**Reception robot: a humanoid greeter on wheels**

**Who and why**
- Hotels, clinics and showrooms want a greeter that meets guests, answers at a screen and leads them to a desk or lift.

**What it does**
- Shows a face, and information on a screen.
- Nods, points, shakes hands, and waves with its hand at 1.4 m or higher.
- Holds a key card or leaflet of up to 0.2 kg in either hand.

**Size**
- 1.45 to 1.85 m tall, at most 75 kg.
- Base within 600 × 600 mm.
- Passes an 800 mm doorway and turns round in a 900 mm corridor.

**Driving, indoors only**
- 0.8 m/s beside a guest.
- Crosses bevelled thresholds of 13 mm and ramps of 1:12, the usual accessibility limits.
- Notices glass doors and descending steps.
- Runs eight hours at a mean 80 W and recharges overnight.

**Safety among guests**
- Emergency stop to ISO 13850.
- Raised arms do not drop after a stop.
- A trapped hand feels at most 140 N (ISO/TS 15066, hands and fingers).
- Does not fall when someone leans on a shoulder with 50 N from any side.
- Survives a handshake with 50 N sideways at the hand.
- Staff can roll a stopped robot away without tools.

**Look and service**
- No cable in sight.
- Battery and wheel drives can be reached without taking the upper body apart.

**Volume and cost**
- 100 a year.
- Build cost below €14,000 each.
- Tooling below €30,000 for the whole product.
- Processes and suppliers are open.

---

**Standing on thresholds without falling over**

Two numbers pull against each other: a 50 N push at shoulder height, about 1.29 m, and a 13 mm threshold. The push asks for a wide, low and heavy stance, the threshold for wheels that can move.

Two drive wheels and one caster always touch the floor. But at 65 kg (638 N) a 50 N push needs the centre of mass 50 × 1.29 / 638 = 0.10 m away from the axle. The robot would then swing its body sideways whenever it turns to a guest. I want the body over the axle, with casters in front and behind.

A rigid frame with that layout fails at the threshold. The front casters touch 214 mm ahead of the axle and the rear ones 170 behind. With the front pair 13 mm up, the drive wheels hang 13 × 170 / 384 = 5.8 mm in the air. Springs would hold them down, but the tall body would sway with every gesture.

So each side gets a rocker: a 10 mm steel plate with a drive wheel at one end and a 50 mm caster at the other. It pivots on a fixed 16 mm shaft, 65 mm behind the axle. The body rests on that shaft and on two 75 mm front casters. When it takes thresholds and ramps straight on, all six wheels stay loaded without springs, and each tyre takes 105/170 of the body's load on its rocker. The threshold turns the rockers from −3.4 to 6.0°, the ends of the ramp 3.7° each way. Rubber buffers stop them at −4.4 and 6.1°. The pivot is only 40 mm above the floor, so driving and braking shift little load between wheel and caster.

The chassis is also 10 mm steel, about 9.4 kg lying 60 mm above the floor. Aluminium would save some 6 kg exactly where I want weight. The 7.2 kg battery lies in the nose.

On the ramp the robot needs 638 × sin 4.8° = 53 N plus about 13 N of rolling drag. That is 3.3 N m per 200 mm wheel, and the geared 100 W motors give 6 N m rated. At 95 rpm they reach 0.99 m/s.

**One column, one turning torso**

A single 60 × 60 × 4 steel tube carries everything above the base and hides the cables. Under the 50 N push its weakest section, at the 36 mm cable hole, sees 53 N m and about 6 MPa. Strength doesn't set the wall; at 4 mm it takes M4 threads for covers and brackets.

The waist turns on two 6810 bearings round a hollow spindle, whose 30 mm bore passes the trunk cables. A 3:1 toothed belt lets the motor stand beside it. Above, two bent 4 mm aluminium plates, 60 mm apart, hold the shoulder units, the neck unit and the electronics.

**Arms that stay up and give way**

Beyond the shoulder I estimate 2 kg at 0.27 m with the arm level, so about 5.3 N m. Shoulder pitch has 12 N m rated from a worm servo and a 2:1 spur stage. A plain gearmotor would need a brake; the worm locks itself. Its axis rises outward by 20°, so a raised arm leads inward by about 19° and brings the hand in front of the guest. Shoulder roll has a 12 N m actuator whose brake slips at 7 N m: enough to hold the arm, and light enough to pull it free.

The cost aim favours repetition. Both upper-arm twists, both forearm twists and the neck's turn share one unit: a 15 W bus servo, a 2:1 gear stage and two 6903 bearings on a hollow shaft, which is longer at the neck. Both elbows and the nod share one hinge unit of 4 N m rated, with shorter cheeks at the neck; the forearm with its load needs roughly 2. At the twist units' 8 N m peak the 16 mm pitch radius gives 500 N on module 0.8 teeth, around 280 MPa at the root. Aluminium would soon tire at that, so the gears are quenched and tempered 42CrMo4.

Each hand has four driven fingers and a fixed thumb. With 0.1 N m rated and 84 mm to the tip, a long finger holds 1.2 N, so four curled fingers carry the 2 N load. The palm sits on its wrist servo with a round dowel and a diamond pin, 23 mm apart. A 50 N handshake 95 mm from the wrist axis puts 50 × 98 / 23 = 213 N on the dowel, or 30 MPa of shear.

**A skin for a hundred robots a year**

One injection mould for a shell of this size could use up most of the tooling budget. The nine large white shells are therefore vacuum-formed in 3 mm ABS and trimmed on a router. On thigh and torso that asks for a seam on the widest line and 3° of draft. Bosses are bonded in separately, since a formed sheet has none. The smaller covers of shin, arms and hands have undercuts and inner pads; they are printed in PETG with 2.4 mm walls and need no tools.

Inside, flat pieces are laser-cut and bent. Bearing housings are milled or turned, with the seats of each pair bored in one set-up, and shafts are turned. Motors, bearings, casters, displays, sensors and the battery are bought.

**Power, stopping and cables**

Eight hours at 80 W is 640 Wh. A 25.6 V, 32 Ah pack holds 819 Wh, and 8 A refills it in about four hours. The stop button has two contacts, each in the coil circuit of one of two relays in series. The same contacts work the wheel driver's torque-off inputs, so no software takes part in a stop. Wheel brakes close without power; one pull knob on the rear panel frees both.

Servo leads run from joint to joint through the hollow shafts. For sensing there are a lidar on the base, a forward ultrasonic sensor 62 mm above the floor for glass, and a chest depth camera tilted 25° down. The camera sees the floor from about 490 mm ahead of the nose.

**Assembly and access**

The rockers are built on the bench, slid onto the shaft and followed by boards, battery, column and the base dome. Waist, frame plates, neck and head come next, then each arm from the shoulder outward, threading leads on the way and ending with its covers. The covers of leg, torso and head close last. Each half of the base dome comes off sideways with six screws, baring battery, driver and motors while the leg covers stay on.

**Checked against the brief**

- Height: met, 1,656 mm. Mass: met, about 65 kg.
- Base: met, 540 wide over the wheel screws and about 525 long.
- Doorway and corridor: met with arms hanging, about 610 mm across the elbows; turning sweeps about 620.
- Wave: met; with the upper arm level and the forearm up, the knuckles pass 1.5 m.
- Nod, point, face and screen: met, with ±20° of nod, a servo for each finger and two displays. Payload: met with curled fingers, 4 × 1.2 = 4.8 N.
- Speed: met, 0.99 m/s. Ramp: met, 3.3 of 6 N m.
- Threshold: met straight on, but with less than 0.1° left before the buffers. That is 0.1 mm, which tolerances can use up, so the buffer on the axle housing must be 2 mm thick, not 3. A 1:2 bevel takes 310 × 0.5 × 0.1 / 2 = 7.8 N m per wheel, of 12 peak. A square edge above about 7 mm needs a bevel.
- Glass and steps: to be tested. The depth camera turns with the waist, so the torso must face forward while driving.
- Run time and charging: met by the sums.
- Emergency stop: missed. It has two channels, but the only button sits behind the ankle, 0.31 m above the floor. A second, in series with it, must sit on the back about 1.1 m up. Its seat in the formed back shell and its lead through the turning waist have to be worked out; conformity is then to be tested. Both must be red on yellow; the first is still dark red on black.
- Arms after a stop: missed. The shoulders hold by my estimate: with the load, the roll needs 5.3 + 1.0 = 6.3 of its brake's 7 N m, which weighing must confirm. But elbows and twist joints have no brake, so a raised forearm may sink; how far is to be tested. Elbow and upper-arm twist servos need slipping brakes like the roll's, light enough for its 7 N m. Which servos offer that, and whether they fit the present brackets and plates, has to be worked out.
- Trapped hand: missed, as a fault in the roll's drive can exceed 140 N. Without a fault the current limits allow 67 N at the armpit, 46 at the elbow and 25 at the chin; the arm's own weight, worked out below, raises the 67 to 119. The current limits are drive settings, not guards; to be tested. After a stop the roll brake slips at 117 N, or with that weight at (7 + 3.1) × 117 / 7 = 169 N. A hand that pushes its own way out can so feel more than 140 N; someone has to lift the arm by its hand, with about 15 × 10.1 / 7 = 22 N. A brake light enough to avoid this would have nothing to spare for holding the raised arm. At its 25 N m peak the roll would press 25 × 117 / 7 = 418 N, so its drive needs a safety-rated torque limit of 4 N m inward. With the arm's own weight, which I estimate 0.16 m out at 25° of roll, 2 × 9.81 × 0.16 = 3.1 N m, that is 7.1 × 117 / 7 = 119 N. Which drive offers such a limit and fits the yoke has to be worked out. The elbow needs one too: its 9 N m peak presses 9 × 46 / 3 = 138 N, plus the forearm's weight. The wheels can push with 2 × 12 / 0.1 = 240 N, so the base needs a contact edge that stops them.
- 50 N lean: from ahead the front casters lift at about 45 N. The body rocks back 4.4° onto its buffers, and I estimate 66 N before it falls, 66 / 50 = 1.3 times the lean. From behind it takes about 638 × 0.185 / 1.29 = 91 N, from the side at least 638 × 0.14 / 1.29 = 69 N. To be tested.
- Handshake: missed. The wrist pins hold, but with the elbow bent, the arm-twist servo reaches its peak at about 8 / 0.307 = 26 N; whether its gears survive 50 N is to be tested. That is 50 × 0.307 = 15 N m, so the twist gear needs a coupling that slips at 8 N m, and the joint must home on its stop pins again whenever the servo has met that load. How the coupling fits between gear and shaft has to be worked out. The wrist servo reaches its peak even earlier, at 1.5 / 0.095 = 16 N, so it needs a slipping coupling too.
- Rolling away without tools: met by the pull knob, though the push against the geared motors is to be measured. Hidden cables: met.
- Service access: met, though a battery change still takes many screws.
- Build and tooling cost: not costed. Formed and printed covers, shared joint units and laser-cut plates serve them. Quotes for 100 a year must settle both before release.

**Next**

The changes above are not in the model that follows; all hold up its release.

1. Place and wire the second button.
2. Pick the braked servos and reweigh the arm.
3. Pick the roll and elbow drives and measure the armpit.
4. Try the lean from ahead, after driving forward and after reversing.
5. Size the twist and wrist couplings.
6. Draw the contact edge and the thinner buffer.
7. Get the quotes.

design.py (build123d, millimetres) builds the pieces and their assembly, and ends with product, the parts list, where each made piece names the folder of its shop programs. Its other words: bodies: what moves as one, the first standing still; joins: how the copies of a body hold; joints: a tree, each at 0 in the pose drawn; stops: copies that meet at the end of a range; loops: pins that close a linkage; couples: gears, screws, belts and cables; rolls: how it runs on the floor; cables: drawn only; order: each copy with the way it comes from, and how far; show: about six seconds of the product at work; along: threaded on before the wire is fixed; yearly: how many are made in a year; spec: the ratings, loads, sizes and flows of such a product; drives: what moves each axis; tools: tool points with their payload; harnesses: wires and cables with their ends, holds and runs, cut to length; tolerances: datums, sizes and fits that matter, by piece. Part 1 of 5:

FILE: design.py
"""Wheeled humanoid reception robot. X forward, Y left, Z up; the origin is on the floor under the middle of the wheel axle."""
import functools
from contextlib import contextmanager
from math import acos, asin, atan2, cos, degrees, hypot, pi, radians, sin, sqrt, tan

from build123d import *


# ---------------------------------------------------------------- axes
WHEEL_D, WHEEL_W, TRACK = 200, 50, 476
WAIST_Z = 890
SHOULDER_Y, SHOULDER_Z, SHOULDER_RISE = 188, 1294, 20  # the pitch axes rise outward by this angle
ARM_CRANK, UPPER_ARM, ARM_SEAM = 62, 200, 157  # the upper arm curves outward to its twist axis
HINGE_AHEAD = 6  # elbow and nod axes lie ahead of their twist axes
FOREARM, FOREARM_SEAM = 212, 85
NOD_Z = 1460

POSE = {
    "waist": 0, "neck yaw": 3, "neck pitch": 0,
    "right shoulder pitch": 22, "right shoulder roll": 21, "right arm twist": 6, "right elbow": 63, "right forearm twist": -22, "right wrist": 3, "right fingers": 20,
    "left shoulder pitch": 30, "left shoulder roll": 17, "left arm twist": 6, "left elbow": 60, "left forearm twist": -42, "left wrist": -28, "left fingers": 24,
}
RANGE = {"waist": (-30, 30), "neck yaw": (-60, 60), "neck pitch": (-20, 20), "shoulder pitch": (-30, 150), "shoulder roll": (0, 110),
         "arm twist": (-90, 90), "elbow": (0, 110), "forearm twist": (-90, 90), "wrist": (-30, 30), "fingers": (0, 80)}  # the index finger pinches on the fixed thumb at about 64
# Where covers close on each other the servos' current is limited: roll inward below 25 to 4 N m (67 N in the armpit), elbow past 85 to 3 (46 N), nod past 2 to 2 (25 N).
# The roll brake holds the arm's 5 N m and slips at 7, which is 117 N in the armpit, or 15 N at the hand to pull a stopped arm free.

# ---------------------------------------------------------------- skin
FORMED_WALL, PRINTED_WALL, SEAM, GLUE_GAP, PAINT = 3, 2.4, 0.4, 0.1, 0.1
# Rows: z, back x, front x, half width, fullness behind and in front (2 is an ellipse),
# then, where needed: x of the widest line, y of the middle, rise of the back and of the front.
BASE_RIM_Z = 78
BASE = [(60, -226, 301, 250, 3, 2.3), (95, -223, 298, 248, 3, 2.3), (150, -218, 291, 244, 3, 2.25, 0, 0, 0, -28),
        (205, -210, 278, 238, 3, 2.17, -15, 0, 0, -60), (248, -204, 262, 217, 3.1, 2.15, -35, 0, 6, -82), (280, -198, 247, 188, 3.4, 2.1, -60, 0, 2, -97),
        (286, -188, 235, 170, 3.4, 2.1, -70, 0, -2, -96), (275, -174, 220, 152, 3.2, 2.1, -65, 0, 5, -79), (273, -158, 196, 132, 2.8, 2.1, -45, 0, 7, -52),
        (280, -140, 170, 112, 2.6, 2.1, -25, 0, 1, -32), (282, -110, 140, 90, 2.4, 2.1, -15, 0, 0, -22), (282, -60, 60, 50, 2, 2, 0, 0, 0, -4), (282, -20, 20, 20, 2, 2)]
ANKLE = [(266, -70, 60, 80, 2.5, 2.3, -10), (279, -70, 60, 80, 2.5, 2.3, -10), (288, -66, 52, 79, 2.5, 2.4, -10), (296, -58, 35, 77, 2.6, 2.7, -10)]
SHIN = [(296, -62, 38, 84, 16, 16, -10), (322, -72, 48, 100, 16, 16, -10), (380, -86, 60, 116, 16, 16, -10), (440, -88, 63, 121, 16, 16, -10),
        (475, -80, 54, 114, 16, 16, -10), (500, -72, 44, 99, 16, 16, -10), (525, -70, 42, 96, 16, 16, -10), (544, -62, 38, 94, 16, 16, -10)]
KNEE = [(455, -40, 30, 40, 2, 2.4), (475, -50, 51, 68, 2, 2.4), (495, -55, 57, 84, 2, 2.5), (520, -55, 50, 86, 2, 2.8)]
THIGH = [(495, -58, 38, 72, 20, 20), (530, -68, 48, 86, 20, 20), (560, -76, 62, 99, 22, 22), (620, -92, 90, 132, 26, 26), (700, -103, 103, 158, 26, 26),
         (765, -101, 100, 162, 26, 26), (825, -88, 86, 145, 22, 26), (872, -73, 62, 107, 10, 16), (892, -64, 48, 88, 10, 12)]
BELLY = [(735, -50, 76, 50, 2, 2.2), (760, -60, 101, 90, 2, 2.3), (800, -65, 110, 116, 2, 2.4), (840, -60, 104, 118, 2, 2.4), (872, -55, 89, 103, 2, 2.4), (892, -50, 76, 85, 2, 2.4)]
WAIST_RING = [(872, -79, 88, 107, 2.3, 2.3), (882, -78, 85, 103, 2.3, 2.3), (894, -75, 79, 95, 2.3, 2.3)]
TORSO = [(881, -42, 42, 44, 2, 2), (893, -66, 64, 74, 2.1, 2.1), (910, -86, 82, 100, 2.3, 2.5), (940, -100, 93, 119, 2.4, 3.2), (995, -107, 96, 129, 2.5, 4.2), (1060, -107, 96, 135, 2.4, 4.4),
         (1110, -107, 96, 149, 2.3, 4.2), (1170, -107, 96, 167, 2.3, 4), (1220, -107, 96, 164, 2.3, 3.8), (1270, -103, 95, 146, 2.4, 3.7), (1312, -94, 93, 129, 2.5, 3.7),
         (1342, -80, 81, 108, 2.3, 2.8), (1363, -62, 62, 82, 2.1, 2.2), (1379, -40, 38, 48, 2, 2), (1384, -20, 18, 22, 2, 2)]
HEAD = [(1404, 42, 66, 13, 2, 2, 54), (1408, 19, 82, 34, 2, 2.2, 52), (1417, -6, 92, 53, 2, 2.4, 48), (1434, -35, 100, 68, 2, 2.5, 42), (1462, -72, 108, 79, 2.1, 2.5, 30),
        (1500, -106, 114, 85, 2.3, 2.5, 15), (1545, -118, 116, 88, 2.4, 2.5, 5), (1590, -106, 107, 88, 2.4, 2.5), (1621, -84, 85, 79, 2.3, 2.5, -4), (1642, -59, 52, 56, 2.2, 2.3, -7),
        (1653, -34, 18, 27, 2, 2, -9), (1656, -18, -2, 8, 2, 2, -10)]
UPPER = [(-157, -36, 36, 40, 2.3, 2.3, 0, 62), (-120, -46, 46, 47, 2.4, 2.4, 0, 53), (-75, -52, 52, 50, 2.5, 2.5, 0, 38), (-35, -50, 50, 46, 2.6, 2.6, 0, 22), (-4, -43, 43, 37, 2.6, 2.6, 0, 13)]
ELBOW = [(-84, -50, 50, 51, 2.1, 2.1), (-65, -48, 48, 51, 2.3, 2.3), (-42, -43, 43, 49, 2.6, 2.6, 2), (-20, -32, 35, 44, 2.8, 2.8, 4), (-3, -20, 28, 38, 2.8, 2.8, 6)]
LOWER = [(-228, -30, 30, 29, 3, 3), (-200, -31, 31, 31, 2.8, 2.8), (-170, -39, 39, 39, 2.3, 2.3), (-130, -47, 47, 47, 2.2, 2.2), (-105, -50, 50, 50, 2.1, 2.1), (-85, -50, 50, 51, 2.1, 2.1)]
HAND = [(-112, -45, 45, 18, 5, 5, 0, 2), (-90, -46, 46, 20, 5, 5, 0, 2), (-62, -45, 45, 23, 4, 4, 0, 1), (-40, -40, 40, 25, 3.3, 3.3), (-26, -33, 33, 25, 2.8, 2.8), (-14, -21, 21, 21, 2, 2)]
THUMB = [(0, -8, 8, 8, 2, 2), (22, -17, 17, 16, 2, 2), (52, -11, 11, 10, 2, 2), (84, -9, 9, 8, 2, 2), (94, -6, 6, 5, 2, 2), (97, -2, 2, 2, 2, 2)]
LEG_CROWN = 0.55  # thigh and shin have four crowned faces that meet in soft creases
SHOULDER_R, SHOULDER_HALF, BAND_R, BAND_W = 42, 58, 40, 40
ELBOW_R, ELBOW_HALF, TONGUE_W, WRIST_R = 38, 54, 48, 26.5

FORM_DRAFT = 3
ARCH_R = 116
DECK_LINE = (0, -193, 245, 182, 3.4, 2.1, -62, 0, 0, 0)
LIDAR_X, STOP_X = 123, -162
SERVICE_WINDOW = (204, 160, 132)  # width, height, z; it is open to the rim
DOME_SCREWS, SHELL_PAD = [(172, 182), (80, 196), (-122, 196), (5, 203), (-52, 204)], 2
ARCH_SCREWS = [(-78, 207), (66, 208), (125, 94), (147, 94), (136, 153), (113, 153)]  # x, z
LINER_TAIL, LINER_Y, LINER_FLANGE, LINER_LIP = -86, 210, 13, 14
TAIL_SCREW, NOSE_BLOCK_Y, DOME_TABS = (30, 228), (26, 44), (14, 28, 120)  # y and z; from and to; angles up from ahead of the axle
KNEE_Z, KNEE_HALF, EAR_TOP, HIP_Z, LEG_SPLIT = 514, 80, 544, 872, -10
HIP_SCREW_Z, HIP_SCREWS = 863, (29, 63)  # angles from the middle
SHIN_SCREWS = [(y, z) for y in (-48, 48) for z in (330, 470)]
SHIN_STUDS = (350, 450)
THIGH_SCREW_Y, THIGH_SCREWS = 15, {1: (691, 70), -1: (570, 40)}  # z and length, in front and behind
SEAM_TAB, THIGH_TABS, TORSO_TABS = (14, 14, 9), (586, 727, 803), (975, 1030, 1198)  # bonded length, width, tongue; heights
SPEAKER_Y, SPEAKER_Z = 82, 668
# Panel rims: z of the middle, height, top and bottom half widths, rim width at the sides and ends, x of the face, its lean.
THIGH_PANEL, SHIN_PANEL = (670, 94, 49, 26, 11, 13, 105, 7), (404, 108, 42, 30, 15, 21, 67, 3)
SURROUND = (160, 998, 1316, 20, 45)  # width, bottom, top, corner radii above and below
SLOT_Z, CHEST_CAMERA_Z, PLUG_Z, BUTTON_Z, BUTTON_D = 943, 1350, 1340, 1015, 14
DEPTH_LENS, DEPTH_TILT, DEPTH_CAMERA, DEPTH_BOLT = (97.7, 0, 946), 25, (64, 14, 11), 24  # it sees from 4 up to 54 degrees down, and the floor from 490 ahead of the nose
TORSO_RIM_Z, NECK_HOLE, SHOULDER_HOLE = 895, 100, 72
CHEST_BOSSES = [(104, 1060), (45, 1326)]
BACK_BOSSES, BACK_BOSS_X, FAN_Z = [(62, 990), (84, 1210)], -69, 1262
FACE_SPLIT, HEAD_CAMERA_Z, VISOR_GAP, VISOR_LEDGE = 52, 1609, 0.6, 4.5
VISOR = [(30, 1421, 42), (60, 1452, 70), (74, 1530, 300), (69, 1603, 28), (25, 1610, 28), (0, 1589, 16)]  # half of the outline: y, z, radius
EAR_X, EAR_Z, EAR_R, EAR_Y = -10, 1545, 59, 90
HEAD_SCREW, BROW_HOLES, BROW_HOLE = (40, 1597), ((-50, 50), 1620), 2.6
UPPER_SCREWS = [(42, -30), (74, -106)]
CUFF_SCREWS, CUFF_SPACER = [(27, -133), (90, -133)], 40
TONGUE_SCREWS = [(y, z) for y in (-12, 12) for z in (-9, 3)]
STRAP_SCREWS = (-61, -72)
FOREARM_SCREWS = [(y, z) for y in (-12, 12) for z in (-102, -113)]
PALM_SCREWS, PALM_SEAT = [(-33.5, -57), (33.5, -57)], 4.7
HEEL_SCREWS, HEEL_SEAT = [(-33, -88), (-33, -74), (0, -32)], 6.1  # in the right palm
KNUCKLE_NOTCHES, WRIST_LINE_Z = ((-30, -10, 10, 30), 15), -199  # x, diameter

# ---------------------------------------------------------------- inside
# Turned pieces: z of the start, steps (diameter, z where it ends), bore. Bent pieces: plane, middle line, thickness, inner radius, width.
BACKLASH = 0.06
# ISO 286. Only one ring of a bearing is tight: the inner on the wheel axles (k6, in H7), elsewhere the outer (M7, on f6). Gears and pulleys sit on f8.
JOURNAL_FIT, FREE_SEAT_FIT, SEAT_FIT, SLIDE_FIT, HUB_FIT = 0.01, 0.02, -0.01, -0.02, -0.04
DOWEL, DOWEL_TIGHT, DOWEL_FREE = (3, 12), 2.98, 3.02  # ISO 8734 pin, and its reamed holes
PILLAR_D, PILLAR_TIGHT, PILLAR_FREE, PILLAR_FOOT = 8.01, 8, 8.03, 3  # dowel sleeves carry the motor plates, and so set the centres of the gears
# Bore, outside, width, flange or snap ring, how far the bearing stands out of its seat, thickness of the flange or ring.
BEARINGS = {"F6803": (17, 26, 5, 28, 1, 1), "F6903": (17, 30, 7, 32.5, 1.5, 1.5), "F6805": (25, 37, 7, 40, 1.5, 1.5),
            "6004NR": (20, 42, 12, 46.3, 3.2, 1.1), "6810NR": (50, 65, 7, 67.8, 2.2, 0.85)}  # snap rings to ISO 464
KEY, KEYSEAT = 5.98, 5.96  # DIN 6885: 6 h9 in a seat of 6 P9

# Chassis and column
CHASSIS_Z = (60, 70)
CHASSIS = [(179, 137, 10), (238, 137, 6), (214, 178, 15), (165, 208, 30), (52, 208, 4), (52, 141, 6), (22, 141, 4), (22, 39, 6), (-14, 39, 6), (-14, 141, 4), (-205, 141, 30)]
# On each side a rocker joins the drive wheel to a rear caster. The body stands on the rockers' shaft and the front casters,
# so all six wheels keep their load over a 13 mm bevelled threshold (-3.4 to 6 degrees) and both ends of a 1:12 ramp (3.7 each way).
# The tyres carry 310 N, the front casters 200 and the rear ones 140. It starts and stops at 0.5 m/s2; locked wheels slide at 2.1, and the rear casters stay down to 2.6.
PIVOT_X, PIVOT_Z, ROCKER_SHAFT, END_PLAY = -65, 40, (16, 385), 0.5  # the low pivot keeps driving and braking from lifting a wheel
ROCKER = [(46, 144, 4), (46, 205, 4), (-120, 205, 60), (-179, 197, 12), (-179, 144, 6)]
PIVOT_BLOCK, PIVOT_BOLT, PIVOT_BOLT_SEAT, CLOSE_M6, M6_HEAD_BORE = (52, 48, 34), 18, 22, 6.2, 11  # long, wide, high
PIVOT_BUSH = (16.05, 18, 17, 24, 1)  # bore, outside, length, flange, its thickness
PIVOT_BLOCK_Y = (ROCKER_SHAFT[1] - PIVOT_BLOCK[1]) / 2 - PIVOT_BUSH[4] - END_PLAY
SHAFT_BLOCK_Y = PIVOT_BLOCK_Y - PIVOT_BLOCK[1] - PIVOT_BUSH[4] - END_PLAY
HOUSING_BOLTS = ((-32, 32), (174, 196))
ARCH_PLATE, ARCH_PLATE_Z, ARCH_POST_Y = [(66, 117, 10), (66, 141, 10), (16, 150, 6), (16, 202, 3), (-133, 202, 3), (-133, 158, 10), (-66, 146, 6), (-66, 117, 10)], (140, 150), 128
BUFFER, BUFFER_X, BUFFER_Y, STOP_POST_X, STOP_POST_LENGTH = (20, 3), -3, 180, -112, 63
# Casters: wheel, tread, trail, height, side of the plate, its thickness, pitch of its holes, their screw.
REAR_CASTER, REAR_CASTER_AT = (50, 20, 18, 60, 50, 2, 38, 5), (-152, 170)
FRONT_CASTER, FRONT_CASTER_AT = (75, 22, 22, 95, 60, 2.5, 46, 6), (236, 78)
CASTER_BRIDGE, CASTER_BRIDGE_Z, BRIDGE_POSTS = [(282, 45, 60), (266, 115, 40), (212, 178, 10), (190.3, 178, 8)], (95, 103), [(201, 167), (220, 148)]
NOSE_POST_X, NOSE_POST, NOSE_POST_BOLT, NOSE_FOOT, SONAR_Z, SONAR_WAY = 236, (20, 30, 65), 8, (25, 12), 62, (208, 22)  # the post's foot stops a tip forward
STAY_T, STAY_BOLT = 4, -22
FLOOR_SENSORS, NOSE_SENSOR_X = [(124, -192), (124, 192), (-180, -120), (-180, 120)], 264  # for slow manoeuvres; at speed the depth camera finds steps
AXLE = (-8, [(60, 0), (25, 29.8), (20 + JOURNAL_FIT, 77)], 12)  # 6004 bearings; Z points inward from the middle of the wheel; it ends short of the motor shaft's shoulder
AXLE_HOUSING, AXLE_SEAT, AXLE_BLOCK, CLIP_GROOVE = (33, 83), (33, 70), (46, 30), (19, 73.2, 74.5)  # groove for a DIN 471 ring
WHEEL_CIRCLE, GEARMOTOR_CIRCLE = 44, 70
BATTERY = ((74, 190), (-150, 150), (70, 195))  # 4.35 litres: room for ten cells of 140 x 100 x 21, of which the BMS takes two
STRAP_TOP, BATTERY_PAD, BATTERY_PAD_Y = 204, (50, 50, 9), 115  # two foam pads, squeezed by a third, press the pack down with 200 N
STRAP_Y = BATTERY[1][1] + 3
BATTERY_STRAP = (Plane.YZ, [(-STRAP_Y - 25, 71.5), (-STRAP_Y, 71.5), (-STRAP_Y, STRAP_TOP - 1.5), (STRAP_Y, STRAP_TOP - 1.5), (STRAP_Y, 71.5), (STRAP_Y + 25, 71.5)], 3, 3, (84, 140))
BATTERY_STOP, BATTERY_STOP_BOLTS = (Plane.XZ, [(26, 1.5), (1.5, 1.5), (1.5, 60)], 3, 3, (-24, 24)), (17, (-14, 14))
STRAP_BOLTS, DRIVER_BOLTS, DRIVER_HIGH = ((94, 130), (-STRAP_Y - 16, STRAP_Y + 16)), ((94, 130), (-71, 71)), 24
REAR_PANEL = (Plane.XZ, [(-168, 71.5), (-192.5, 71.5), (-192.5, 261.5), (-138, 261.5)], 3, 3, (-100, 100))
PANEL_BOLTS, PANEL_ROW, PANEL_ROW_Z, PANEL_X = (-175, (-90, 90)), (-76, -38, 38, 76), 194, -194
RELEASE_STROKE, RELEASE_FERRULES, BRAKE_FERRULE = 12, ((-4, 4), -3, -38), (33, 0, 128)  # the knob in the middle of that row frees both wheel brakes
HATCH, HATCH_Z, HATCH_BOLT_Y = (80, 34), 136, 89  # half sizes of the opening to the fuses and the battery's plug
LIDAR_BRACKET = (Plane.XZ, [(31.5, 190), (31.5, 233.5), (148, 233.5)], 3, 3, (-25, 25))
LIDAR_BOLT_Z = 204
BOARD, POWER_BOARD, BOARD_MARGIN, BOARD_T, BOARD_CORNER = (120, 70), (120, 98), 5, 1.6, 2
BASE_BOARD_X, BASE_BOARD_Y, BOARD_POST = -118, 80, 10
POST_AT, POST_LENGTH, FOOT_Z = 55, 70, (140, 148)
COLUMN, COLUMN_WALL, COLUMN_HEAD_Z = 60, 4, (838, 848)
TRUNK_HOLE_Z, SPEAKER_HOLE_Z, TIE_MOUNT = 230, 720, (12.5, 3.2)

# Waist: 6810 bearings, KMK10 locknut, HTD 5M belt
WAIST_SPINDLE = (848, [(104, 856), (54, 871.8), (50 + SLIDE_FIT, 924), (50 + HUB_FIT, 968)], 30)
WAIST_HOUSING = (874, [(96, 922)], 65 + SEAT_FIT)
WAIST_CIRCLE, FLOOR_CIRCLE, RING_BOLT_Y, RING_FLOOR = 90, 84, 68, 3.9
FLOOR_Z, BELT_Z, LOCKNUT_Z, WAIST_KEY_Z, MOUNT_Z = (922, 928), (936, 951), 954, 938, (962, 970)
PULLEY_TEETH, BELT_CENTRES = (48, 16), 75.7
MOTOR_PULLEY_Z, MOTOR_PULLEY_KEY, MOTOR_PULLEY_SCREW_Z, PULLEY_CLIP = (934, 961), (3, 6.4), 957, (9.6, 13.5, 1)  # keyway to DIN 6885; groove, outside and thickness of a DIN 471 ring
STOP_PIN, STOP_PIN_TIGHT, STOP_PIN_CIRCLE, WAIST_STOP = (6, 24), 5.98, 82, 41  # a pin in the housing meets one of two in the spindle at 32.6 degrees each way

# Torso frame
FRAME_X, FRAME_T, FRAME_FOOT = 30, 4, (48, 64)
FRAME_PLATE = (Plane.XZ, [(56, 930), (32, 930), (32, 1355)], FRAME_T, 6, (-140, 140))
TRAY_X, TRAY_POSTS = (69, 72), [(-62, 1030), (62, 1030), (-84, 1210), (84, 1210)]
DISPLAY_Z, VESA = 1186, 75
CONTROLLER_Z, AMPLIFIER_Z, COMPUTER_Z = 1135, 1012, 1050

# Shoulder pitch: 6805 bearings; Z points inward from the yoke
YOKE_NECK, YOKE_BOLT, YOKE_DOWEL = 44, 13, 16.5
PITCH_SHAFT, PITCH_THREAD = (0, [(46, 5), (28, 16), (25 + SLIDE_FIT, 44), (25 + HUB_FIT, 72)], 14), (25, 1.5, 64)
PITCH_MODULE, GEAR_TEETH, PINION_TEETH = 1.25, 40, 20
PITCH_GEAR = (-65, [(52.5, -55), (40, -45), (28, -44)], 25)
PITCH_PINION, PITCH_PINION_KEY, WORM_PILOT = (54.5, [(27.5, 65.5), (20, 74)], 10), (3, 6.4), 24  # keyway: width, reach from the axis; DIN 6885
PITCH_CENTRES = PITCH_MODULE * (GEAR_TEETH + PINION_TEETH) / 2
PITCH_HOUSING, PITCH_POSTS, PITCH_PLATE, PITCH_KEY_Z = (17.5, 42.5), ((-24, 24), (-21.5, 21.5)), (72.5, 76.5), 54
PITCH_BOLTS, WORM_BOLTS, PITCH_PINION_SCREW_Z = ((-12, 12), 30), ((-14, 14), (-30, 12)), 69.5

# Shoulder roll
ROLL_D, ROLL_CASE_CIRCLE, ROLL_OUTPUT_CIRCLE, SPAR_X = 57, 46, 26, (30, 35)
SPAR_TIE, SPAR_WINDOW = (12, -30), (26, -50)

# Twist joints: 6903 bearings; Z points inward from the flange
TWIST_SHAFT, TWIST_THREAD = (0, [(34, 5), (20, 6), (17 + SLIDE_FIT, 29), (17 + HUB_FIT, 42)], 12), (17, 1, 36)
TWIST_FLATS, TWIST_FLATS_Z, FLAT_TOLERANCE = 14.97, 28.5, 0.02  # two flats drive the gear
TWIST_STOPS, TWIST_FINGER = ((-20, 20), 4), (0, -22, 2.5)  # a pin in the flange meets one of two in the housing at 93 degrees each way; the joint homes on them
NECK_SHAFT = (-62, TWIST_SHAFT[1], 12)
TWIST_MODULE, TWIST_CIRCLE = 0.8, 26
TWIST_GEAR = (-37, [(33.6, -30), (20.5, -29)], 14.5)
TWIST_PINION, TWIST_PINION_KEY, TWIST_PILOT = (29.5, [(17.6, 37.5)], 6), (2, 4), 12  # keyway to DIN 6885
TWIST_CENTRES, TWIST_ANGLE = TWIST_MODULE * (GEAR_TEETH + PINION_TEETH) / 2, 60
TWIST_HOUSING, TWIST_POSTS, TWIST_PLATE, TWIST_BOLTS = (7.5, 27.5), (-24, 24), (40, 43), ((-10, 10), 14)
PILLAR_HEADS, CABLE_BUSH = {"twist": 1.5, "pitch": 2}, 6  # how deep the pillars stand in the motor plates
TWIST_PILLAR = TWIST_PLATE[0] - TWIST_HOUSING[1] + PILLAR_FOOT + PILLAR_HEADS["twist"]
PITCH_PILLAR = PITCH_PLATE[0] - PITCH_HOUSING[1] + PILLAR_FOOT + PILLAR_HEADS["pitch"]
TWIST_SERVO_BOLTS = ((-32, 8), (-11, 11))
ARM_TWIST_Z, FOREARM_TWIST_Z, NECK_TWIST_Z, COLLAR_SCREW_Z = -140, -53, 1362, 1412

# Hinges of elbows and neck: Y is the axis
HINGE_BRACKET = (Plane.YZ, [(-21, 35), (-21, 59), (21, 59), (21, 35)], 2, 2, (-21, 17))
HINGE_CASE_BOLTS, HORN_CIRCLE = ((-13, 13), 40), 20
ELBOW_DROP, NECK_DROP, BRIDGE_T, BRIDGE_X, BRIDGE_HALF, BRIDGE_TIE_X = 42, 28, 8, (-23, 11), 25, 7.5
COVER_STRAP = (Plane.XZ, [(-39.5, -77), (-39.5, -51.5), (39.5, -51.5), (39.5, -77)], 3, 5, (-14, 14))
FOREARM_SPAR = (Plane.XZ, [(31.5, -60), (31.5, -135), (16.5, -175), (16.5, -221)], 3, 4, (-17, 17))

# Head
HEAD_FRAME = (Plane.XZ, [(-88, 1558), (-88, 1524.5), (70.5, 1524.5), (70.5, 1621), (22, 1621)], 3, 4, (-46, 46))
EAR_BRACKET = (Plane.YZ, [(-67.5, 1603), (-67.5, 1521.5), (67.5, 1521.5), (67.5, 1603)], 3, 3, (-52, 46))
FACE_BOLTS, FACE_BOSSES, NAPE_SCREWS = ((-38, 38), (1545, 1588)), ((-40, 40), 1606), ((-12, 12), 1548)
EAR_BOARD, EAR_BOARD_X, EAR_BOARD_HOLES = (36, 62), -38, (1538, 1574)

# Hand: +Y is the palm side, the fingers point to -Z
PALM_PLATE_Y, PALM_SPLIT = (10, 12.5), 2
WRIST_BOLTS, WRIST_DOWEL_DEPTH = ((-7, 7), (-20, 3)), 6  # a pin between each pair takes the shear of a handshake
DIAMOND_D, DIAMOND_LAND, DIAMOND_FLANK = 2.95, 1, 30  # a round dowel locates the servo, and a pin with this head clocks it
FINGER_X, KNUCKLE, FINGER_SERVO_Z = (-29, -9, 11, 31), (6, -117), -87
PHALANX, TIP_LENGTHS, CRANK, CURL_PIN = 38, (40, 46), 9, (-3.5, 5)
PAD_HIGH, PAD_EDGE = 7.8, 1.5
HAND_BOARD, HAND_BOARD_Z, HAND_BOARD_HOLES = (56, 32), -44, ((-24, 12), (24, 12))
HAND_PORTS = [(x, 1) for x in (-21, -7, 7, 21)]


# ================================================================ modelling helpers
def even(rows, count):
    """Rows at even steps, on curves through the given ones that never overshoot."""
    rows = [(*r, 0, 0, 0, 0)[:10] for r in rows]
    steps = [hypot(b[0] - a[0], max(abs(v - u) for u, v in zip(a[1:4], b[1:4]))) for a, b in zip(rows, rows[1:])]
    rates = [[(v - u) / h for u, v in zip(a, b)] for a, b, h in zip(rows, rows[1:], steps)]
    slopes = [rates[0], *([2 * p * q / (p + q) if p * q > 0 else 0 for p, q in zip(a, b)] for a, b in zip(rates, rates[1:])), rates[-1]]
    for i in range(count):
        s, k = i * sum(steps) / (count - 1), 0
        while k < len(steps) - 1 and s > steps[k]:
            s, k = s - steps[k], k + 1
        t, h = s / steps[k], steps[k]
        yield [(1 + 2 * t) * (1 - t) ** 2 * a + t * (1 - t) ** 2 * h * p + t * t * (3 - 2 * t) * b + t * t * (t - 1) * h * q
               for a, b, p, q in zip(rows[k], rows[k + 1], slopes[k], slopes[k + 1])]


def section(row, crown, around):
    """The points of one row's outline, starting at the back."""
    z, back, front, half, n_back, n_front, widest, middle, rise_back, rise_front = row
    for k in range(around):
        c, s = -cos(2 * pi * k / around), -sin(2 * pi * k / around)
        n, depth, rise = (n_front, front - widest, rise_front) if c > 0 else (n_back, widest - back, rise_back)
        r = (((c * c + crown * s * s) ** (n / 2) + (crown * c * c + s * s) ** (n / 2)) / (1 + crown ** (n / 2))) ** (-1 / n)
        yield Vector(widest + depth * r * c, middle + half * r * s, z + rise * (r * c) ** 2)


@functools.cache
def lofted(rows, wall, crown, count, around, past, draft):
    rings = [[Vector(p.X, p.Y * (1 - tan(radians(draft)) * p.X / row[3]), p.Z) for p in section(row, crown, around)] for row in even(rows, count)]
    if wall:
        normal = lambda i, k: (rings[i][(k + 1) % around] - rings[i][k - 1]).cross(rings[min(i + 1, count - 1)][k] - rings[max(i - 1, 0)][k]).normalized()
        rings = [[p - normal(i, k) * wall for k, p in enumerate(ring)] for i, ring in enumerate(rings)]
        for end, near, way, opened in ((0, 1, -1, past[0]), (-1, -2, 1, past[1])):
            z = rows[end][0] + way if opened else sum(p.Z for p in rings[end]) / around
            rings[end] = [p + (p - q) * ((z - p.Z) / (p.Z - q.Z)) if opened else Vector(p.X, p.Y, z) for p, q in zip(rings[end], rings[near])]
    return Solid.make_loft([Wire([Edge.make_spline(ring, periodic=True, parameters=list(range(around + 1)))]) for ring in rings])


def body(rows, wall=0.0, crown=0.0, count=14, around=24, past=(True, True), draft=0):
    """A smooth solid through rows. With wall: the room inside it, which runs past the ends that are open. draft narrows it toward +X."""
    return lofted(tuple(rows), wall, crown, count, around, past, draft)


base_body = functools.partial(body, BASE, count=40, around=32, past=(True, False))
shin_body = functools.partial(body, SHIN, crown=LEG_CROWN, count=18, around=48)
thigh_body = functools.partial(body, THIGH, crown=LEG_CROWN, count=18, around=48)
torso_body = functools.partial(body, TORSO, count=34, around=32, past=(False, False))
head_body = functools.partial(body, HEAD, count=26, past=(False, False))
hand_body = functools.partial(body, HAND, count=12, around=32)

X, Y, Z = Vector(1, 0, 0), Vector(0, 1, 0), Vector(0, 0, 1)
CUT, KEEP = Mode.SUBTRACT, Mode.INTERSECT
BOTH = (-1, 1)
PITCH = {2: 0.4, 2.5: 0.45, 3: 0.5, 4: 0.7, 5: 0.8, 6: 1, 8: 1.25, 16: 1}
CLEAR = {2: 2.4, 2.5: 2.9, 3: 3.4, 4: 4.5, 5: 5.5, 6: 6.6, 8: 9}


def grid(xs, ys, zs):
    listed = lambda v: v if isinstance(v, (tuple, list)) else (v,)
    return [Vector(x, y, z) for x in listed(xs) for y in listed(ys) for z in listed(zs)]


def pair(half, middle=0):
    return middle - half, middle + half


def circle(d, count, z, first=0, x=0, y=0):
    return [Vector(x, y, z) + (X * d / 2).rotate(Axis.Z, first + 360 * k / count) for k in range(count)]


def block(xs, ys, zs, mode=Mode.ADD):
    with Locations((min(xs), min(ys), min(zs))):
        Box(abs(xs[1] - xs[0]), abs(ys[1] - ys[0]), abs(zs[1] - zs[0]), align=Align.MIN, mode=mode)


def bosses(points, way, d, length, mode=Mode.ADD):
    with Locations(*[Plane(Vector(p), z_dir=way) for p in points]):
        Cylinder(d / 2, length, align=(Align.CENTER, Align.CENTER, Align.MIN), mode=mode)


def holes(points, out, d, depth):
    bosses(points, -out, d, depth, CUT)


def blind_taps(points, out, d, depth):
    holes(points, out, d, depth)
    holes(points, out, d - PITCH[d], depth + 2 * PITCH[d])


def prism(plane, sketch, start, end, mode=Mode.ADD):
    extrude(plane.offset(start) * sketch, end - start, dir=plane.z_dir, mode=mode)


def outline(corners):
    """A polygon through (x, y) or (x, y, corner radius)."""
    points, arcs = [Vector(*c[:2]) for c in corners], []
    for a, p, b, (_, _, *r) in zip(points[-1:] + points, points, points[1:] + points[:1], corners):
        u, v = (a - p).normalized(), (b - p).normalized()
        half = radians(u.get_angle(v)) / 2
        arcs.append([p + u * r[0] / tan(half), p + (u + v).normalized() * r[0] * (1 / sin(half) - 1), p + v * r[0] / tan(half)] if r else [p])
    edges = [Edge.make_three_point_arc(*arc) for arc in arcs if arc[1:]] + [Edge.make_line(a[-1], b[0]) for a, b in zip(arcs, arcs[1:] + arcs[:1]) if a[-1] != b[0]]
    face = Face(Wire(edges))
    return Sketch([face if face.normal_at().Z > 0 else -face])


def oblong(xs, ys, r):
    return outline([(xs[0], ys[0], r), (xs[1], ys[0], r), (xs[1], ys[1], r), (xs[0], ys[1], r)])


def symmetric(half):
    return outline([*half, *[(-x, *rest) for x, *rest in half[::-1] if x]])


def smooth(points):
    return Face(Wire([Edge.make_spline([Vector(p) for p in points], periodic=True)]))


def disc(d, x=0, y=0):
    return Pos(x, y) * Face(Wire.make_circle(d / 2))


def lobes(*rounds):
    """The outline that a band takes round circles (x, y, r), listed anticlockwise."""
    spans = list(zip(rounds, rounds[1:] + rounds[:1]))
    ways = [atan2(b[1] - a[1], b[0] - a[0]) - acos((a[2] - b[2]) / hypot(b[0] - a[0], b[1] - a[1])) for a, b in spans]
    on = lambda c, w: (c[0] + c[2] * cos(w), c[1] + c[2] * sin(w))
    edges = []
    for (a, b), way, before in zip(spans, ways, ways[-1:] + ways):
        edges += [Edge.make_three_point_arc(on(a, before), on(a, before + (way - before) % (2 * pi) / 2), on(a, way)), Edge.make_line(on(a, way), on(b, way))]
    return Face(Wire(edges))


def turned_line(start, steps, edge=0.4):
    """(r, z) along a stepped outside, from steps (diameter, z where it ends), with broken edges."""
    line, z, sizes = [], start, [0, *(d for d, _ in steps), 0]
    for k, (d, end) in enumerate(steps):
        line += [(d / 2 - edge, z), (d / 2, z + edge)] if d > sizes[k] else [(d / 2, z)]
        line += [(d / 2, end - edge), (max(d - 2 * edge, sizes[k + 2]) / 2, end)] if d > sizes[k + 2] else [(d / 2, end)]
        z = end
    return list(dict.fromkeys(line))


def turned(start, steps, bore=0, edge=0.4):
    end, r = steps[-1][1], bore / 2
    inside = [(r + edge, end), (r, end - edge), (r, start + edge), (r + edge, start)] if bore else [(0, end), (0, start)]
    revolve(Plane.XZ * outline(turned_line(start, steps, edge) + inside), Axis.Z)


def seat(d, z0, z1, edge=0.4, at=(Vector(),)):
    """Bores along Z from their floor at z0, with a lead-in at z1."""
    profile = Plane.XZ * outline([(0, z0), (d / 2, z0), (d / 2, z1 - edge if z1 > z0 else z1 + edge), (d / 2 + edge, z1), (0, z1)])
    for q in at:
        revolve(Pos(q.X, q.Y) * profile, Axis((q.X, q.Y, 0), Z), mode=CUT)


def keyway(width, to, zs):
    block((0, to), pair(width / 2), zs, CUT)


def bent(plane, line, thickness, radius, across):
    """A strip of sheet, bent along a middle line that lies in plane."""
    points, sides = [Vector(p) for p in line], {-1: [], 1: []}
    ways = [(b - a).normalized() for a, b in zip(points, points[1:])]
    for p, a, b in zip(points, ways[:1] + ways, ways + ways[-1:]):
        for s in BOTH:
            q, turn = p + Z.cross(a + b) * (s * thickness / 2 / (1 + a.dot(b))), a.cross(b).Z * s
            sides[s].append((q.X, q.Y, radius + thickness * (turn < 0)) if abs(turn) > 1e-6 else (q.X, q.Y))
    prism(plane, outline(sides[-1] + sides[1][::-1]), *across)


def teeth(module, count):
    """The outline of an involute spur gear of 20 degrees, with a tooth on +X."""
    pitch, involute = module * count / 2, lambda a: tan(a) - a
    base, root, tip = pitch * cos(radians(20)), pitch - 1.25 * module, pitch + module + 0.05
    half = lambda r: (pi * module / 2 - BACKLASH) / (2 * pitch) + involute(radians(20)) - involute(acos(min(base / r, 1)))
    at, edges = lambda k, s, r: (r * cos(2 * pi * k / count + s * half(r)), r * sin(2 * pi * k / count + s * half(r))), []
    for k in range(count):
        for s in BOTH:
            edges += [Edge.make_line(at(k, s, root), at(k, s, max(base, root + 0.2))), Edge.make_three_point_arc(*(at(k, s, r) for r in (max(base, root + 0.2), pitch, tip)))]
        edges += [Edge.make_line(at(k, -1, tip), at(k, 1, tip)), Edge.make_line(at(k, 1, root), at(k + 1, -1, root))]
    return Face(Wire(edges))


def spot(solid, start, way):
    """Where a line from inside leaves a body, and the outward normal there."""
    return max(solid.find_intersection_points(Axis(start, way)), key=lambda hit: hit[0].dot(way))


# ================================================================ base and leg covers
def deck_openings():
    return [smooth([(p.X, p.Y) for p in section((0, -72, 62, 84, *ANKLE[0][4:], 0, 0, 0), 0, 24)]), oblong(pair(26, LIDAR_X), pair(26), 5), oblong(pair(23, STOP_X), pair(23), 5)]


def deck_line(grow=0.0):
    z, back, front, half, *rest = DECK_LINE
    return smooth(section((z, back - grow, front + grow, half + grow, *rest), 0, 32))


def arch(grow=0.0):
    return lobes((10 - ARCH_R, 70, 10 + grow), (ARCH_R - 10, 70, 10 + grow), (0, WHEEL_D / 2, ARCH_R + grow))


def service_window():
    return oblong(pair(SERVICE_WINDOW[0] / 2), pair(SERVICE_WINDOW[1] / 2, SERVICE_WINDOW[2]), 14)


@functools.cache
def dome_screws(side=1):
    return [spot(base_body(), (x, side * y, 100), Z) for x, y in DOME_SCREWS]


@functools.cache
def arch_screws(side=1):
    return [spot(base_body(), (x, 0, z), Y * side) for x, z in ARCH_SCREWS]


def tail_screw(x, side=1):
    return Vector(x, side * TAIL_SCREW[0], TAIL_SCREW[1])


@functools.cache
def make_dome_left():
    with BuildPart() as groove:
        prism(Plane.XY, deck_line(1) - deck_line(-1), 150, 300)
        add(base_body(0.6), mode=CUT)
    with BuildPart() as p:
        add(base_body())
        add(base_body(FORMED_WALL), mode=CUT)
        block(pair(400), pair(400), (0, BASE_RIM_Z), CUT)
        add(groove.part, mode=CUT)
        for opening in deck_openings():
            prism(Plane.XY, opening, 200, 320, CUT)
        prism(Plane.XZ, arch(), -170, -300, CUT)
        prism(Plane.YZ, service_window(), -260, -190, CUT)
        block(pair(400), (SEAM / 2, -400), (0, 400), CUT)  # the nose's seam runs on through deck and tail
        for screws, d in ((dome_screws(), CLEAR[4]), (arch_screws(), CLEAR[3])):
            for at, out in screws:
                holes([at + out * 2], out, d, 8)
        holes([tail_screw(-220)], -X, 9, 25)
    return p.part


def make_dome_right():
    return mirror(make_dome_left(), Plane.XZ)


@functools.cache
def make_left_arch_liner():
    """It stiffens the cut edge of the wheel arch, and comes off over the tyre with its half of the dome. Its lip keeps fingers out of the base."""
    ears = [disc(16, *at) for at in ARCH_SCREWS[:2]] + [lobes(*((x, z, 8) for x, z in ARCH_SCREWS[2:]))]
    with BuildPart() as p:
        for flange in (arch(LINER_FLANGE), *ears):
            prism(Plane.XZ, flange, -200, -260)
        add(base_body(FORMED_WALL + PRINTED_WALL), mode=CUT)
        prism(Plane.XZ, arch(1 + PRINTED_WALL), -LINER_Y, -260)
        for at, out in arch_screws():
            bosses([at], -out, 8, 12)
        prism(Plane.XZ, arch(1), -190, -270, CUT)
        prism(Plane.XZ, arch(2) - lobes(*((0, z, ARCH_R - LINER_LIP) for z in (50, WHEEL_D / 2))), -LINER_Y, -LINER_Y - PRINTED_WALL)
        add(Pos(0, -GLUE_GAP, 0) * base_body(FORMED_WALL), mode=KEEP)
        block((LINER_TAIL - 1, 200), (0, 300), (BASE_RIM_Z + 2, 300), KEEP)
        for at, out in arch_screws():
            holes([at], out, 2.3, 13)
    return p.part


def make_right_arch_liner():
    return mirror(make_left_arch_liner(), Plane.XZ)


def make_left_nose_block():
    """Bonded in the dome's nose, it forks over the edge of the caster bridge."""
    (low, top), edge = CASTER_BRIDGE_Z, CASTER_BRIDGE[0][0]
    with BuildPart() as p:
        block((edge - 8, 310), NOSE_BLOCK_Y, (low - 7, top + 7))
        add(Pos(-GLUE_GAP / 2, 0, 0) * base_body(FORMED_WALL), mode=KEEP)
        prism(Plane.XZ, outline([(edge - 8, low - 2), (edge - 5, low - 0.3), (edge + 1, low - 0.3), (edge + 1, top + 0.3), (edge - 5, top + 0.3), (edge - 8, top + 2)]), 0, -60, CUT)
    return p.part


def make_right_nose_block():
    return mirror(make_left_nose_block(), Plane.XZ)


def make_left_tail_boss():
    with BuildPart() as p:
        bosses([tail_screw(PANEL_X)], -X, 20, 20)
        add(Pos(GLUE_GAP, 0, 0) * base_body(FORMED_WALL), mode=KEEP)
        recesses([tail_screw(PANEL_X - 4)], -X, CLEAR[4], 9, 4)
    return p.part


def make_right_tail_boss():
    return mirror(make_left_tail_boss(), Plane.XZ)


def ankle(side):
    with BuildPart() as p:
        add(body(ANKLE, count=10))
        prism(Plane.XY, smooth([(q.X, q.Y) for q in section((0, -65, 53, 76, *ANKLE[0][4:], 0, 0, 0), 0, 24)]), 260, 282, CUT)
        block(pair(32), pair(32), (260, 300), CUT)
        block((LEG_SPLIT + side * SEAM / 2, -side * 200), pair(200), (250, 300), CUT)
    return p.part


def make_ankle_front():
    return ankle(1)


def make_ankle_back():
    return ankle(-1)


@functools.cache
def shin_shell():
    with BuildPart() as room:
        add(shin_body(PRINTED_WALL))
        block(pair(200), pair(200), (SHIN[0][0] + PRINTED_WALL, KNEE_Z - PRINTED_WALL), KEEP)
        bosses([(-100, y, z) for y, z in SHIN_SCREWS], X, 13, 200, CUT)
        bosses(grid(-COLUMN / 2, 0, SHIN_STUDS), -X, 14, 80, CUT)
    with BuildPart() as p:
        add(shin_body())
        add(body(KNEE, count=8))
        block(pair(200), pair(KNEE_HALF), (KNEE_Z, 600), CUT)
        add(room.part, mode=CUT)
        block(pair(COLUMN / 2 + 0.5), pair(COLUMN / 2 + 0.5), (280, 300), CUT)
        block(pair(COLUMN / 2 + 0.5), pair(COLUMN / 2 + 0.5), (500, 520), CUT)
    return p.part


def make_shin_front():
    with BuildPart() as p:
        add(shin_shell())
        block((LEG_SPLIT, -200), pair(200), (250, 600), CUT)
        holes([(LEG_SPLIT, y, z) for y, z in SHIN_SCREWS], -X, 2.3, 11)
    return p.part


def make_shin_back():
    with BuildPart() as p:
        add(shin_shell())
        block((LEG_SPLIT, 200), pair(200), (250, 600), CUT)
        recesses([(LEG_SPLIT - 4, y, z) for y, z in SHIN_SCREWS], -X, 3.4, 8, 4)
        recesses(grid(-COLUMN / 2 - 4, 0, SHIN_STUDS), -X, CLEAR[4], 9, 4)
    return p.part


def recesses(seats, out, d, head, floor):
    """Screw holes, counterbored from outside down to the seats of the heads."""
    bosses(seats, out, head, 90, CUT)
    holes(seats, out, d, floor)


@functools.cache
def thigh_form(side, wall=0.0):
    with BuildPart() as p:
        add(thigh_body(wall, draft=side * FORM_DRAFT))
        if side > 0:
            add(body(BELLY, wall, count=12, past=(False, True), draft=FORM_DRAFT))
    return p.part


@functools.cache
def hip_screws(side):
    return [spot(thigh_form(side), (0, 0, HIP_SCREW_Z), (X * side).rotate(Axis.Z, s * a)) for a in HIP_SCREWS for s in BOTH]


def speaker_holes():
    return [(s * SPEAKER_Y + 6 * i, SPEAKER_Z + 6 * k) for s in BOTH for i in range(-3, 4) for k in range(-3, 4) if hypot(i, k) < 3.3]


def knee_notch(s):
    return oblong(sorted((s * (KNEE_HALF - 2.5), s * 112)), (495, EAR_TOP + 2), 6.5)


def thigh(side):
    with BuildPart() as p:
        add(thigh_form(side))
        block((side * SEAM / 2, side * 200), pair(200), (KNEE_Z + 1, HIP_Z - 0.5), KEEP)
        add(thigh_form(side, FORMED_WALL), mode=CUT)
        for s in BOTH:
            prism(Plane.YZ, knee_notch(s), -100, 100, CUT)
        for at, out in hip_screws(side):
            holes([at + out * 2], out, 3.4, 8)
        holes(grid(side * 120, pair(THIGH_SCREW_Y), THIGH_SCREWS[side][0]), X * side, 8, 60)
        if side > 0:
            holes([(120, y, z) for y, z in speaker_holes()], X, 2.6, 60)
    return p.part


def make_thigh_front():
    return thigh(1)


def make_thigh_back():
    return thigh(-1)

def thigh_screws(side):
    z, length = THIGH_SCREWS[side]
    return grid(side * (COLUMN / 2 + length - 6), pair(THIGH_SCREW_Y), z)


def thigh_block(side):
    z = THIGH_SCREWS[side][0]
    with BuildPart() as p:
        prism(Plane.YZ, lobes(*((y, z, 8) for y in pair(THIGH_SCREW_Y))), side * COLUMN / 2, side * 110)
        add(Pos(-side * GLUE_GAP, 0, 0) * thigh_form(side, FORMED_WALL), mode=KEEP)
        recesses(thigh_screws(side), X * side, CLEAR[4], 8, 70)
        if side > 0:
            block((0, 50), pair(8), pair(10, z), CUT)  # way for the speaker wires
    return p.part


def make_thigh_block():
    return thigh_block(1)


def make_knee_block():
    return thigh_block(-1)


def make_seam_tab():
    """Bonded inside one half of a cover; its tongue runs in behind the other half."""
    length, width, tongue = SEAM_TAB
    with BuildPart() as p:
        prism(Plane.XZ, outline([(-length / 2, 0), (0, -GLUE_GAP), (length / 2, 0), (length / 2 + tongue, 2.2), (length / 2 + tongue, 4, 1), (-length / 2, 4, 1)]), *pair(width / 2))
    return p.part


def seam_tab_place(room, start, into, out):
    """Where a line from start, in the seam's plane, meets the wall; into: from the seam into the half that bears the tab."""
    length, width, _ = SEAM_TAB
    a, b, c, d = (spot(room, start + into * u + into.cross(out) * v, out)[0] for u in (SEAM, SEAM + length) for v in pair(width / 2))
    inward = (d - a).cross(b - c).normalized()
    across = a + b - c - d
    return Plane((a + b + c + d) / 4 + inward * GLUE_GAP, x_dir=across - inward * across.dot(inward), z_dir=inward)


def panel_rim(sizes, shell):
    z, height, top, bottom, side, end, x, lean = sizes
    face = Plane((x, 0, z), x_dir=Y, z_dir=X.rotate(Axis.Y, lean))
    shape = lambda a, b, r: symmetric([(bottom - a, -height / 2 + b, r), (top - a, height / 2 - b, r)])
    with BuildPart() as p:
        loft([face.offset(-18) * shape(-1, -1, 24), face * shape(1, 1, 22)])
        prism(face, shape(side, end, 12), -20, 1, CUT)
        add(Pos(GLUE_GAP, 0, 0) * shell, mode=CUT)
    return p.part


def make_thigh_panel_rim():
    return panel_rim(THIGH_PANEL, thigh_form(1))


def make_shin_panel_rim():
    return panel_rim(SHIN_PANEL, shin_body())


def make_waist_ring():
    floor = COLUMN_HEAD_Z[1]
    with BuildPart() as p:
        add(body(WAIST_RING, count=4))
        with BuildSketch(Plane.XY.offset(floor)):  # skirt that carries the screw bosses for the thigh
            with Locations((4, 0)):
                Ellipse(70, 94)
        extrude(amount=HIP_Z - floor)
        for at, out in hip_screws(1) + hip_screws(-1):
            bosses([at - out * (FORMED_WALL + SHELL_PAD)], -out, 10, 26)
        with BuildSketch(Plane.XY.offset(floor + RING_FLOOR)):
            with Locations((3, 0)):
                Ellipse(60, 82)
        extrude(amount=HIP_Z + 4 - floor - RING_FLOOR, mode=CUT)
        revolve(Plane.XZ * outline([(0, 840), (54, 840), (54, 874), (64, 884), (64, 900), (0, 900)]), Axis.Z, mode=CUT)
        block(pair(120), pair(120), (820, floor), CUT)
        recesses(grid(0, pair(RING_BOLT_Y), floor + RING_FLOOR), Z, CLEAR[4], 9, RING_FLOOR)
        for at, out in hip_screws(1) + hip_screws(-1):
            holes([at], out, 2.3, 15)
    return p.part


def make_hub_cap():
    with BuildPart() as p:
        revolve(Plane.XZ * outline([(65.4, 19.4), (67.8, 19.4), (67.8, 22.1), (73, 22.1), (73, 26), (71, 29), (0, 29), (0, 19), (9, 19), (9, 26.6), (65.4, 26.6)]), Axis.Z)
        holes([(0, 0, 29)], Z, CLEAR[5], 10)
    return p.part


def make_wheel_trim():
    with BuildPart() as p:
        with BuildSketch():
            Circle(73)
            Circle(9, mode=CUT)
            with PolarLocations(0, 6):
                add(outline([(11, 0, 2), (60, -23, 6), (66, 0, 40), (60, 23, 6)]) - outline([(44, 0, 0.5), (70, -3.5), (70, 3.5)]), mode=CUT)
        extrude(amount=2)
    return p.part


# ================================================================ torso covers
def surround_outline(grow=0.0):
    width, bottom, top, above, below = SURROUND
    return symmetric([(width / 2 + grow, bottom - grow, below + grow), (width / 2 + grow, top + grow, above + grow)])


def shoulder_plane(s):
    """The face of a yoke's neck; Z runs inward along the pitch axis."""
    out = Vector(0, s * cos(radians(SHOULDER_RISE)), sin(radians(SHOULDER_RISE)))
    return Plane(Vector(0, s * SHOULDER_Y, SHOULDER_Z) - out * YOKE_NECK, x_dir=X * s, z_dir=-out)


def torso_form(side, wall=0.0):
    return torso_body(wall, draft=side * FORM_DRAFT)


@functools.cache
def chest_ports():
    """The chest camera, then the plugs over the shoulders."""
    return [spot(torso_form(1), (0, 0, CHEST_CAMERA_Z), X), *(spot(torso_form(1), (11, 0, PLUG_Z), Y * s) for s in BOTH)]


def sensor_slot(r):
    return lobes((-36, SLOT_Z, r), (36, SLOT_Z, r))


def depth_opening():  # behind the hood
    return oblong(pair(35), (SLOT_Z - 6, SLOT_Z + 16), 3)


def depth_plane():
    """The face of the depth camera."""
    return Plane(DEPTH_LENS, x_dir=Y, z_dir=X.rotate(Axis.Y, DEPTH_TILT))


def back_screws(x):
    return [Vector(x, s * y, z) for y, z in BACK_BOSSES for s in BOTH]


def back_vents():
    return [lobes((-30, z, 2.5), (30, z, 2.5)) for middle in (FAN_Z, COMPUTER_Z) for z in range(middle - 18, middle + 19, 12)]


def torso(side):
    with BuildPart() as p:
        add(torso_form(side))
        block((side * SEAM / 2, side * 200), pair(200), (TORSO_RIM_Z, 1400), KEEP)
        add(torso_form(side, FORMED_WALL), mode=CUT)
        holes([(0, 0, 1390)], Z, NECK_HOLE, 40)
        for s in BOTH:
            prism(shoulder_plane(s), disc(SHOULDER_HOLE), -10, 25, CUT)
        if side > 0:
            prism(Plane.YZ, surround_outline(0.7), 50, 120, CUT)
            prism(Plane.YZ, depth_opening(), 50, 120, CUT)
            for at, out in chest_ports():
                holes([at + out * 2], out, 9, 8)
        else:
            for vent in back_vents():
                prism(Plane.YZ, vent, -120, -80, CUT)
            holes(back_screws(-120), -X, 9, 45)
    return p.part


def make_chest_shell():
    return torso(1)


def make_back_shell():
    return torso(-1)


def chest_boss(y, z):
    with BuildPart() as p:
        bosses([(TRAY_X[1], y, z)], X, 14, 30)
        add(Pos(-GLUE_GAP, 0, 0) * torso_form(1, FORMED_WALL), mode=KEEP)
        holes([(TRAY_X[1], y, z)], -X, 2.3, 30)
    return p.part


def make_lower_left_boss():
    return chest_boss(*CHEST_BOSSES[0])


def make_lower_right_boss():
    return mirror(make_lower_left_boss(), Plane.XZ)


def make_upper_left_boss():
    return chest_boss(*CHEST_BOSSES[1])


def make_upper_right_boss():
    return mirror(make_upper_left_boss(), Plane.XZ)


def back_boss(y, z):
    with BuildPart() as p:
        bosses([(BACK_BOSS_X, y, z)], -X, 20, 45)
        add(Pos(GLUE_GAP, 0, 0) * torso_form(-1, FORMED_WALL), mode=KEEP)
        recesses([(BACK_BOSS_X - 4, y, z)], -X, CLEAR[4], 9, 4)
    return p.part


def make_left_loin_boss():
    return back_boss(*BACK_BOSSES[0])


def make_right_loin_boss():
    return mirror(make_left_loin_boss(), Plane.XZ)


def make_left_back_boss():
    return back_boss(*BACK_BOSSES[1])


def make_right_back_boss():
    return mirror(make_left_back_boss(), Plane.XZ)


def depth_screws(behind):
    return [depth_plane().from_local_coords(q) for q in grid(pair(DEPTH_BOLT), 0, -DEPTH_CAMERA[2] - behind)]


def make_camera_mount():
    wide, high, deep = DEPTH_CAMERA
    with BuildPart() as p:
        prism(depth_plane(), oblong(pair(wide / 2), (-30, high / 2), 2), -50, -deep)
        block((TRAY_X[1], 100), pair(wide), (SLOT_Z - 7, 1000), KEEP)
        prism(depth_plane(), oblong(pair(8), (-5, high), 2), -50, -deep, CUT)
        recesses(depth_screws(5), -depth_plane().z_dir, CLEAR[3], 6.5, 5)
        holes(grid(TRAY_X[1], pair(DEPTH_BOLT), SLOT_Z), -X, 2.3, 8)
    return p.part


def make_screen_surround():
    with BuildPart() as p:
        prism(Plane.XY, surround_outline(), 0, 8)
        prism(Plane.XY, oblong(pair(66), pair(109, DISPLAY_Z), 1), 0, 8, CUT)
        holes([(0, BUTTON_Z, 8)], Z, BUTTON_D + 1, 8)
    return p.part


def make_sensor_hood():
    with BuildPart() as p:
        loft([Plane.YZ.offset(86) * oblong(pair(58), (SLOT_Z - 16, SLOT_Z + 46), 16), Plane.YZ.offset(103) * oblong(pair(44), (SLOT_Z - 7, SLOT_Z + 9), 7)])
        prism(Plane.YZ, oblong(pair(51), (SLOT_Z - 12, SLOT_Z + 24), 11), 80, 110, KEEP)
        add(Pos(GLUE_GAP, 0, 0) * torso_form(1), mode=CUT)
        prism(Plane.XZ, outline([(80, SLOT_Z - 5), (101, SLOT_Z - 5), (101, SLOT_Z + 9.5), (80, SLOT_Z + 19.5)]), -33, 33, CUT)  # room for the camera's nose
        prism(Plane.YZ, sensor_slot(4.7), 101, 110, CUT)
    return p.part


def make_sensor_window():
    with BuildPart() as p:
        prism(Plane.XY, lobes((-36, 0, 4.5), (36, 0, 4.5)), 0, 2)
    return p.part


def make_shoulder_liner():
    with BuildPart() as p:
        revolve(Plane.XZ * outline([(24.5, 0.5), (28.5, 0.5), (29.5, -0.7), (41, -0.7), (41, 1.3), (35, 1.3), (35, PITCH_HOUSING[0]), (24.5, PITCH_HOUSING[0])]), Axis.Z)
    return p.part


def make_neck_collar():
    with BuildPart() as p:
        revolve(Plane.XZ * outline([(49, 1368), (49, 1379, 4), (26, 1399, 18), (25, 1422), (17.2, 1422), (17.2, 1400), (46.5, 1377), (46.5, 1368)]), Axis.Z)
        recesses([(-21, 0, COLLAR_SCREW_Z)], -X, CLEAR[3], 6.5, 5)
    return p.part
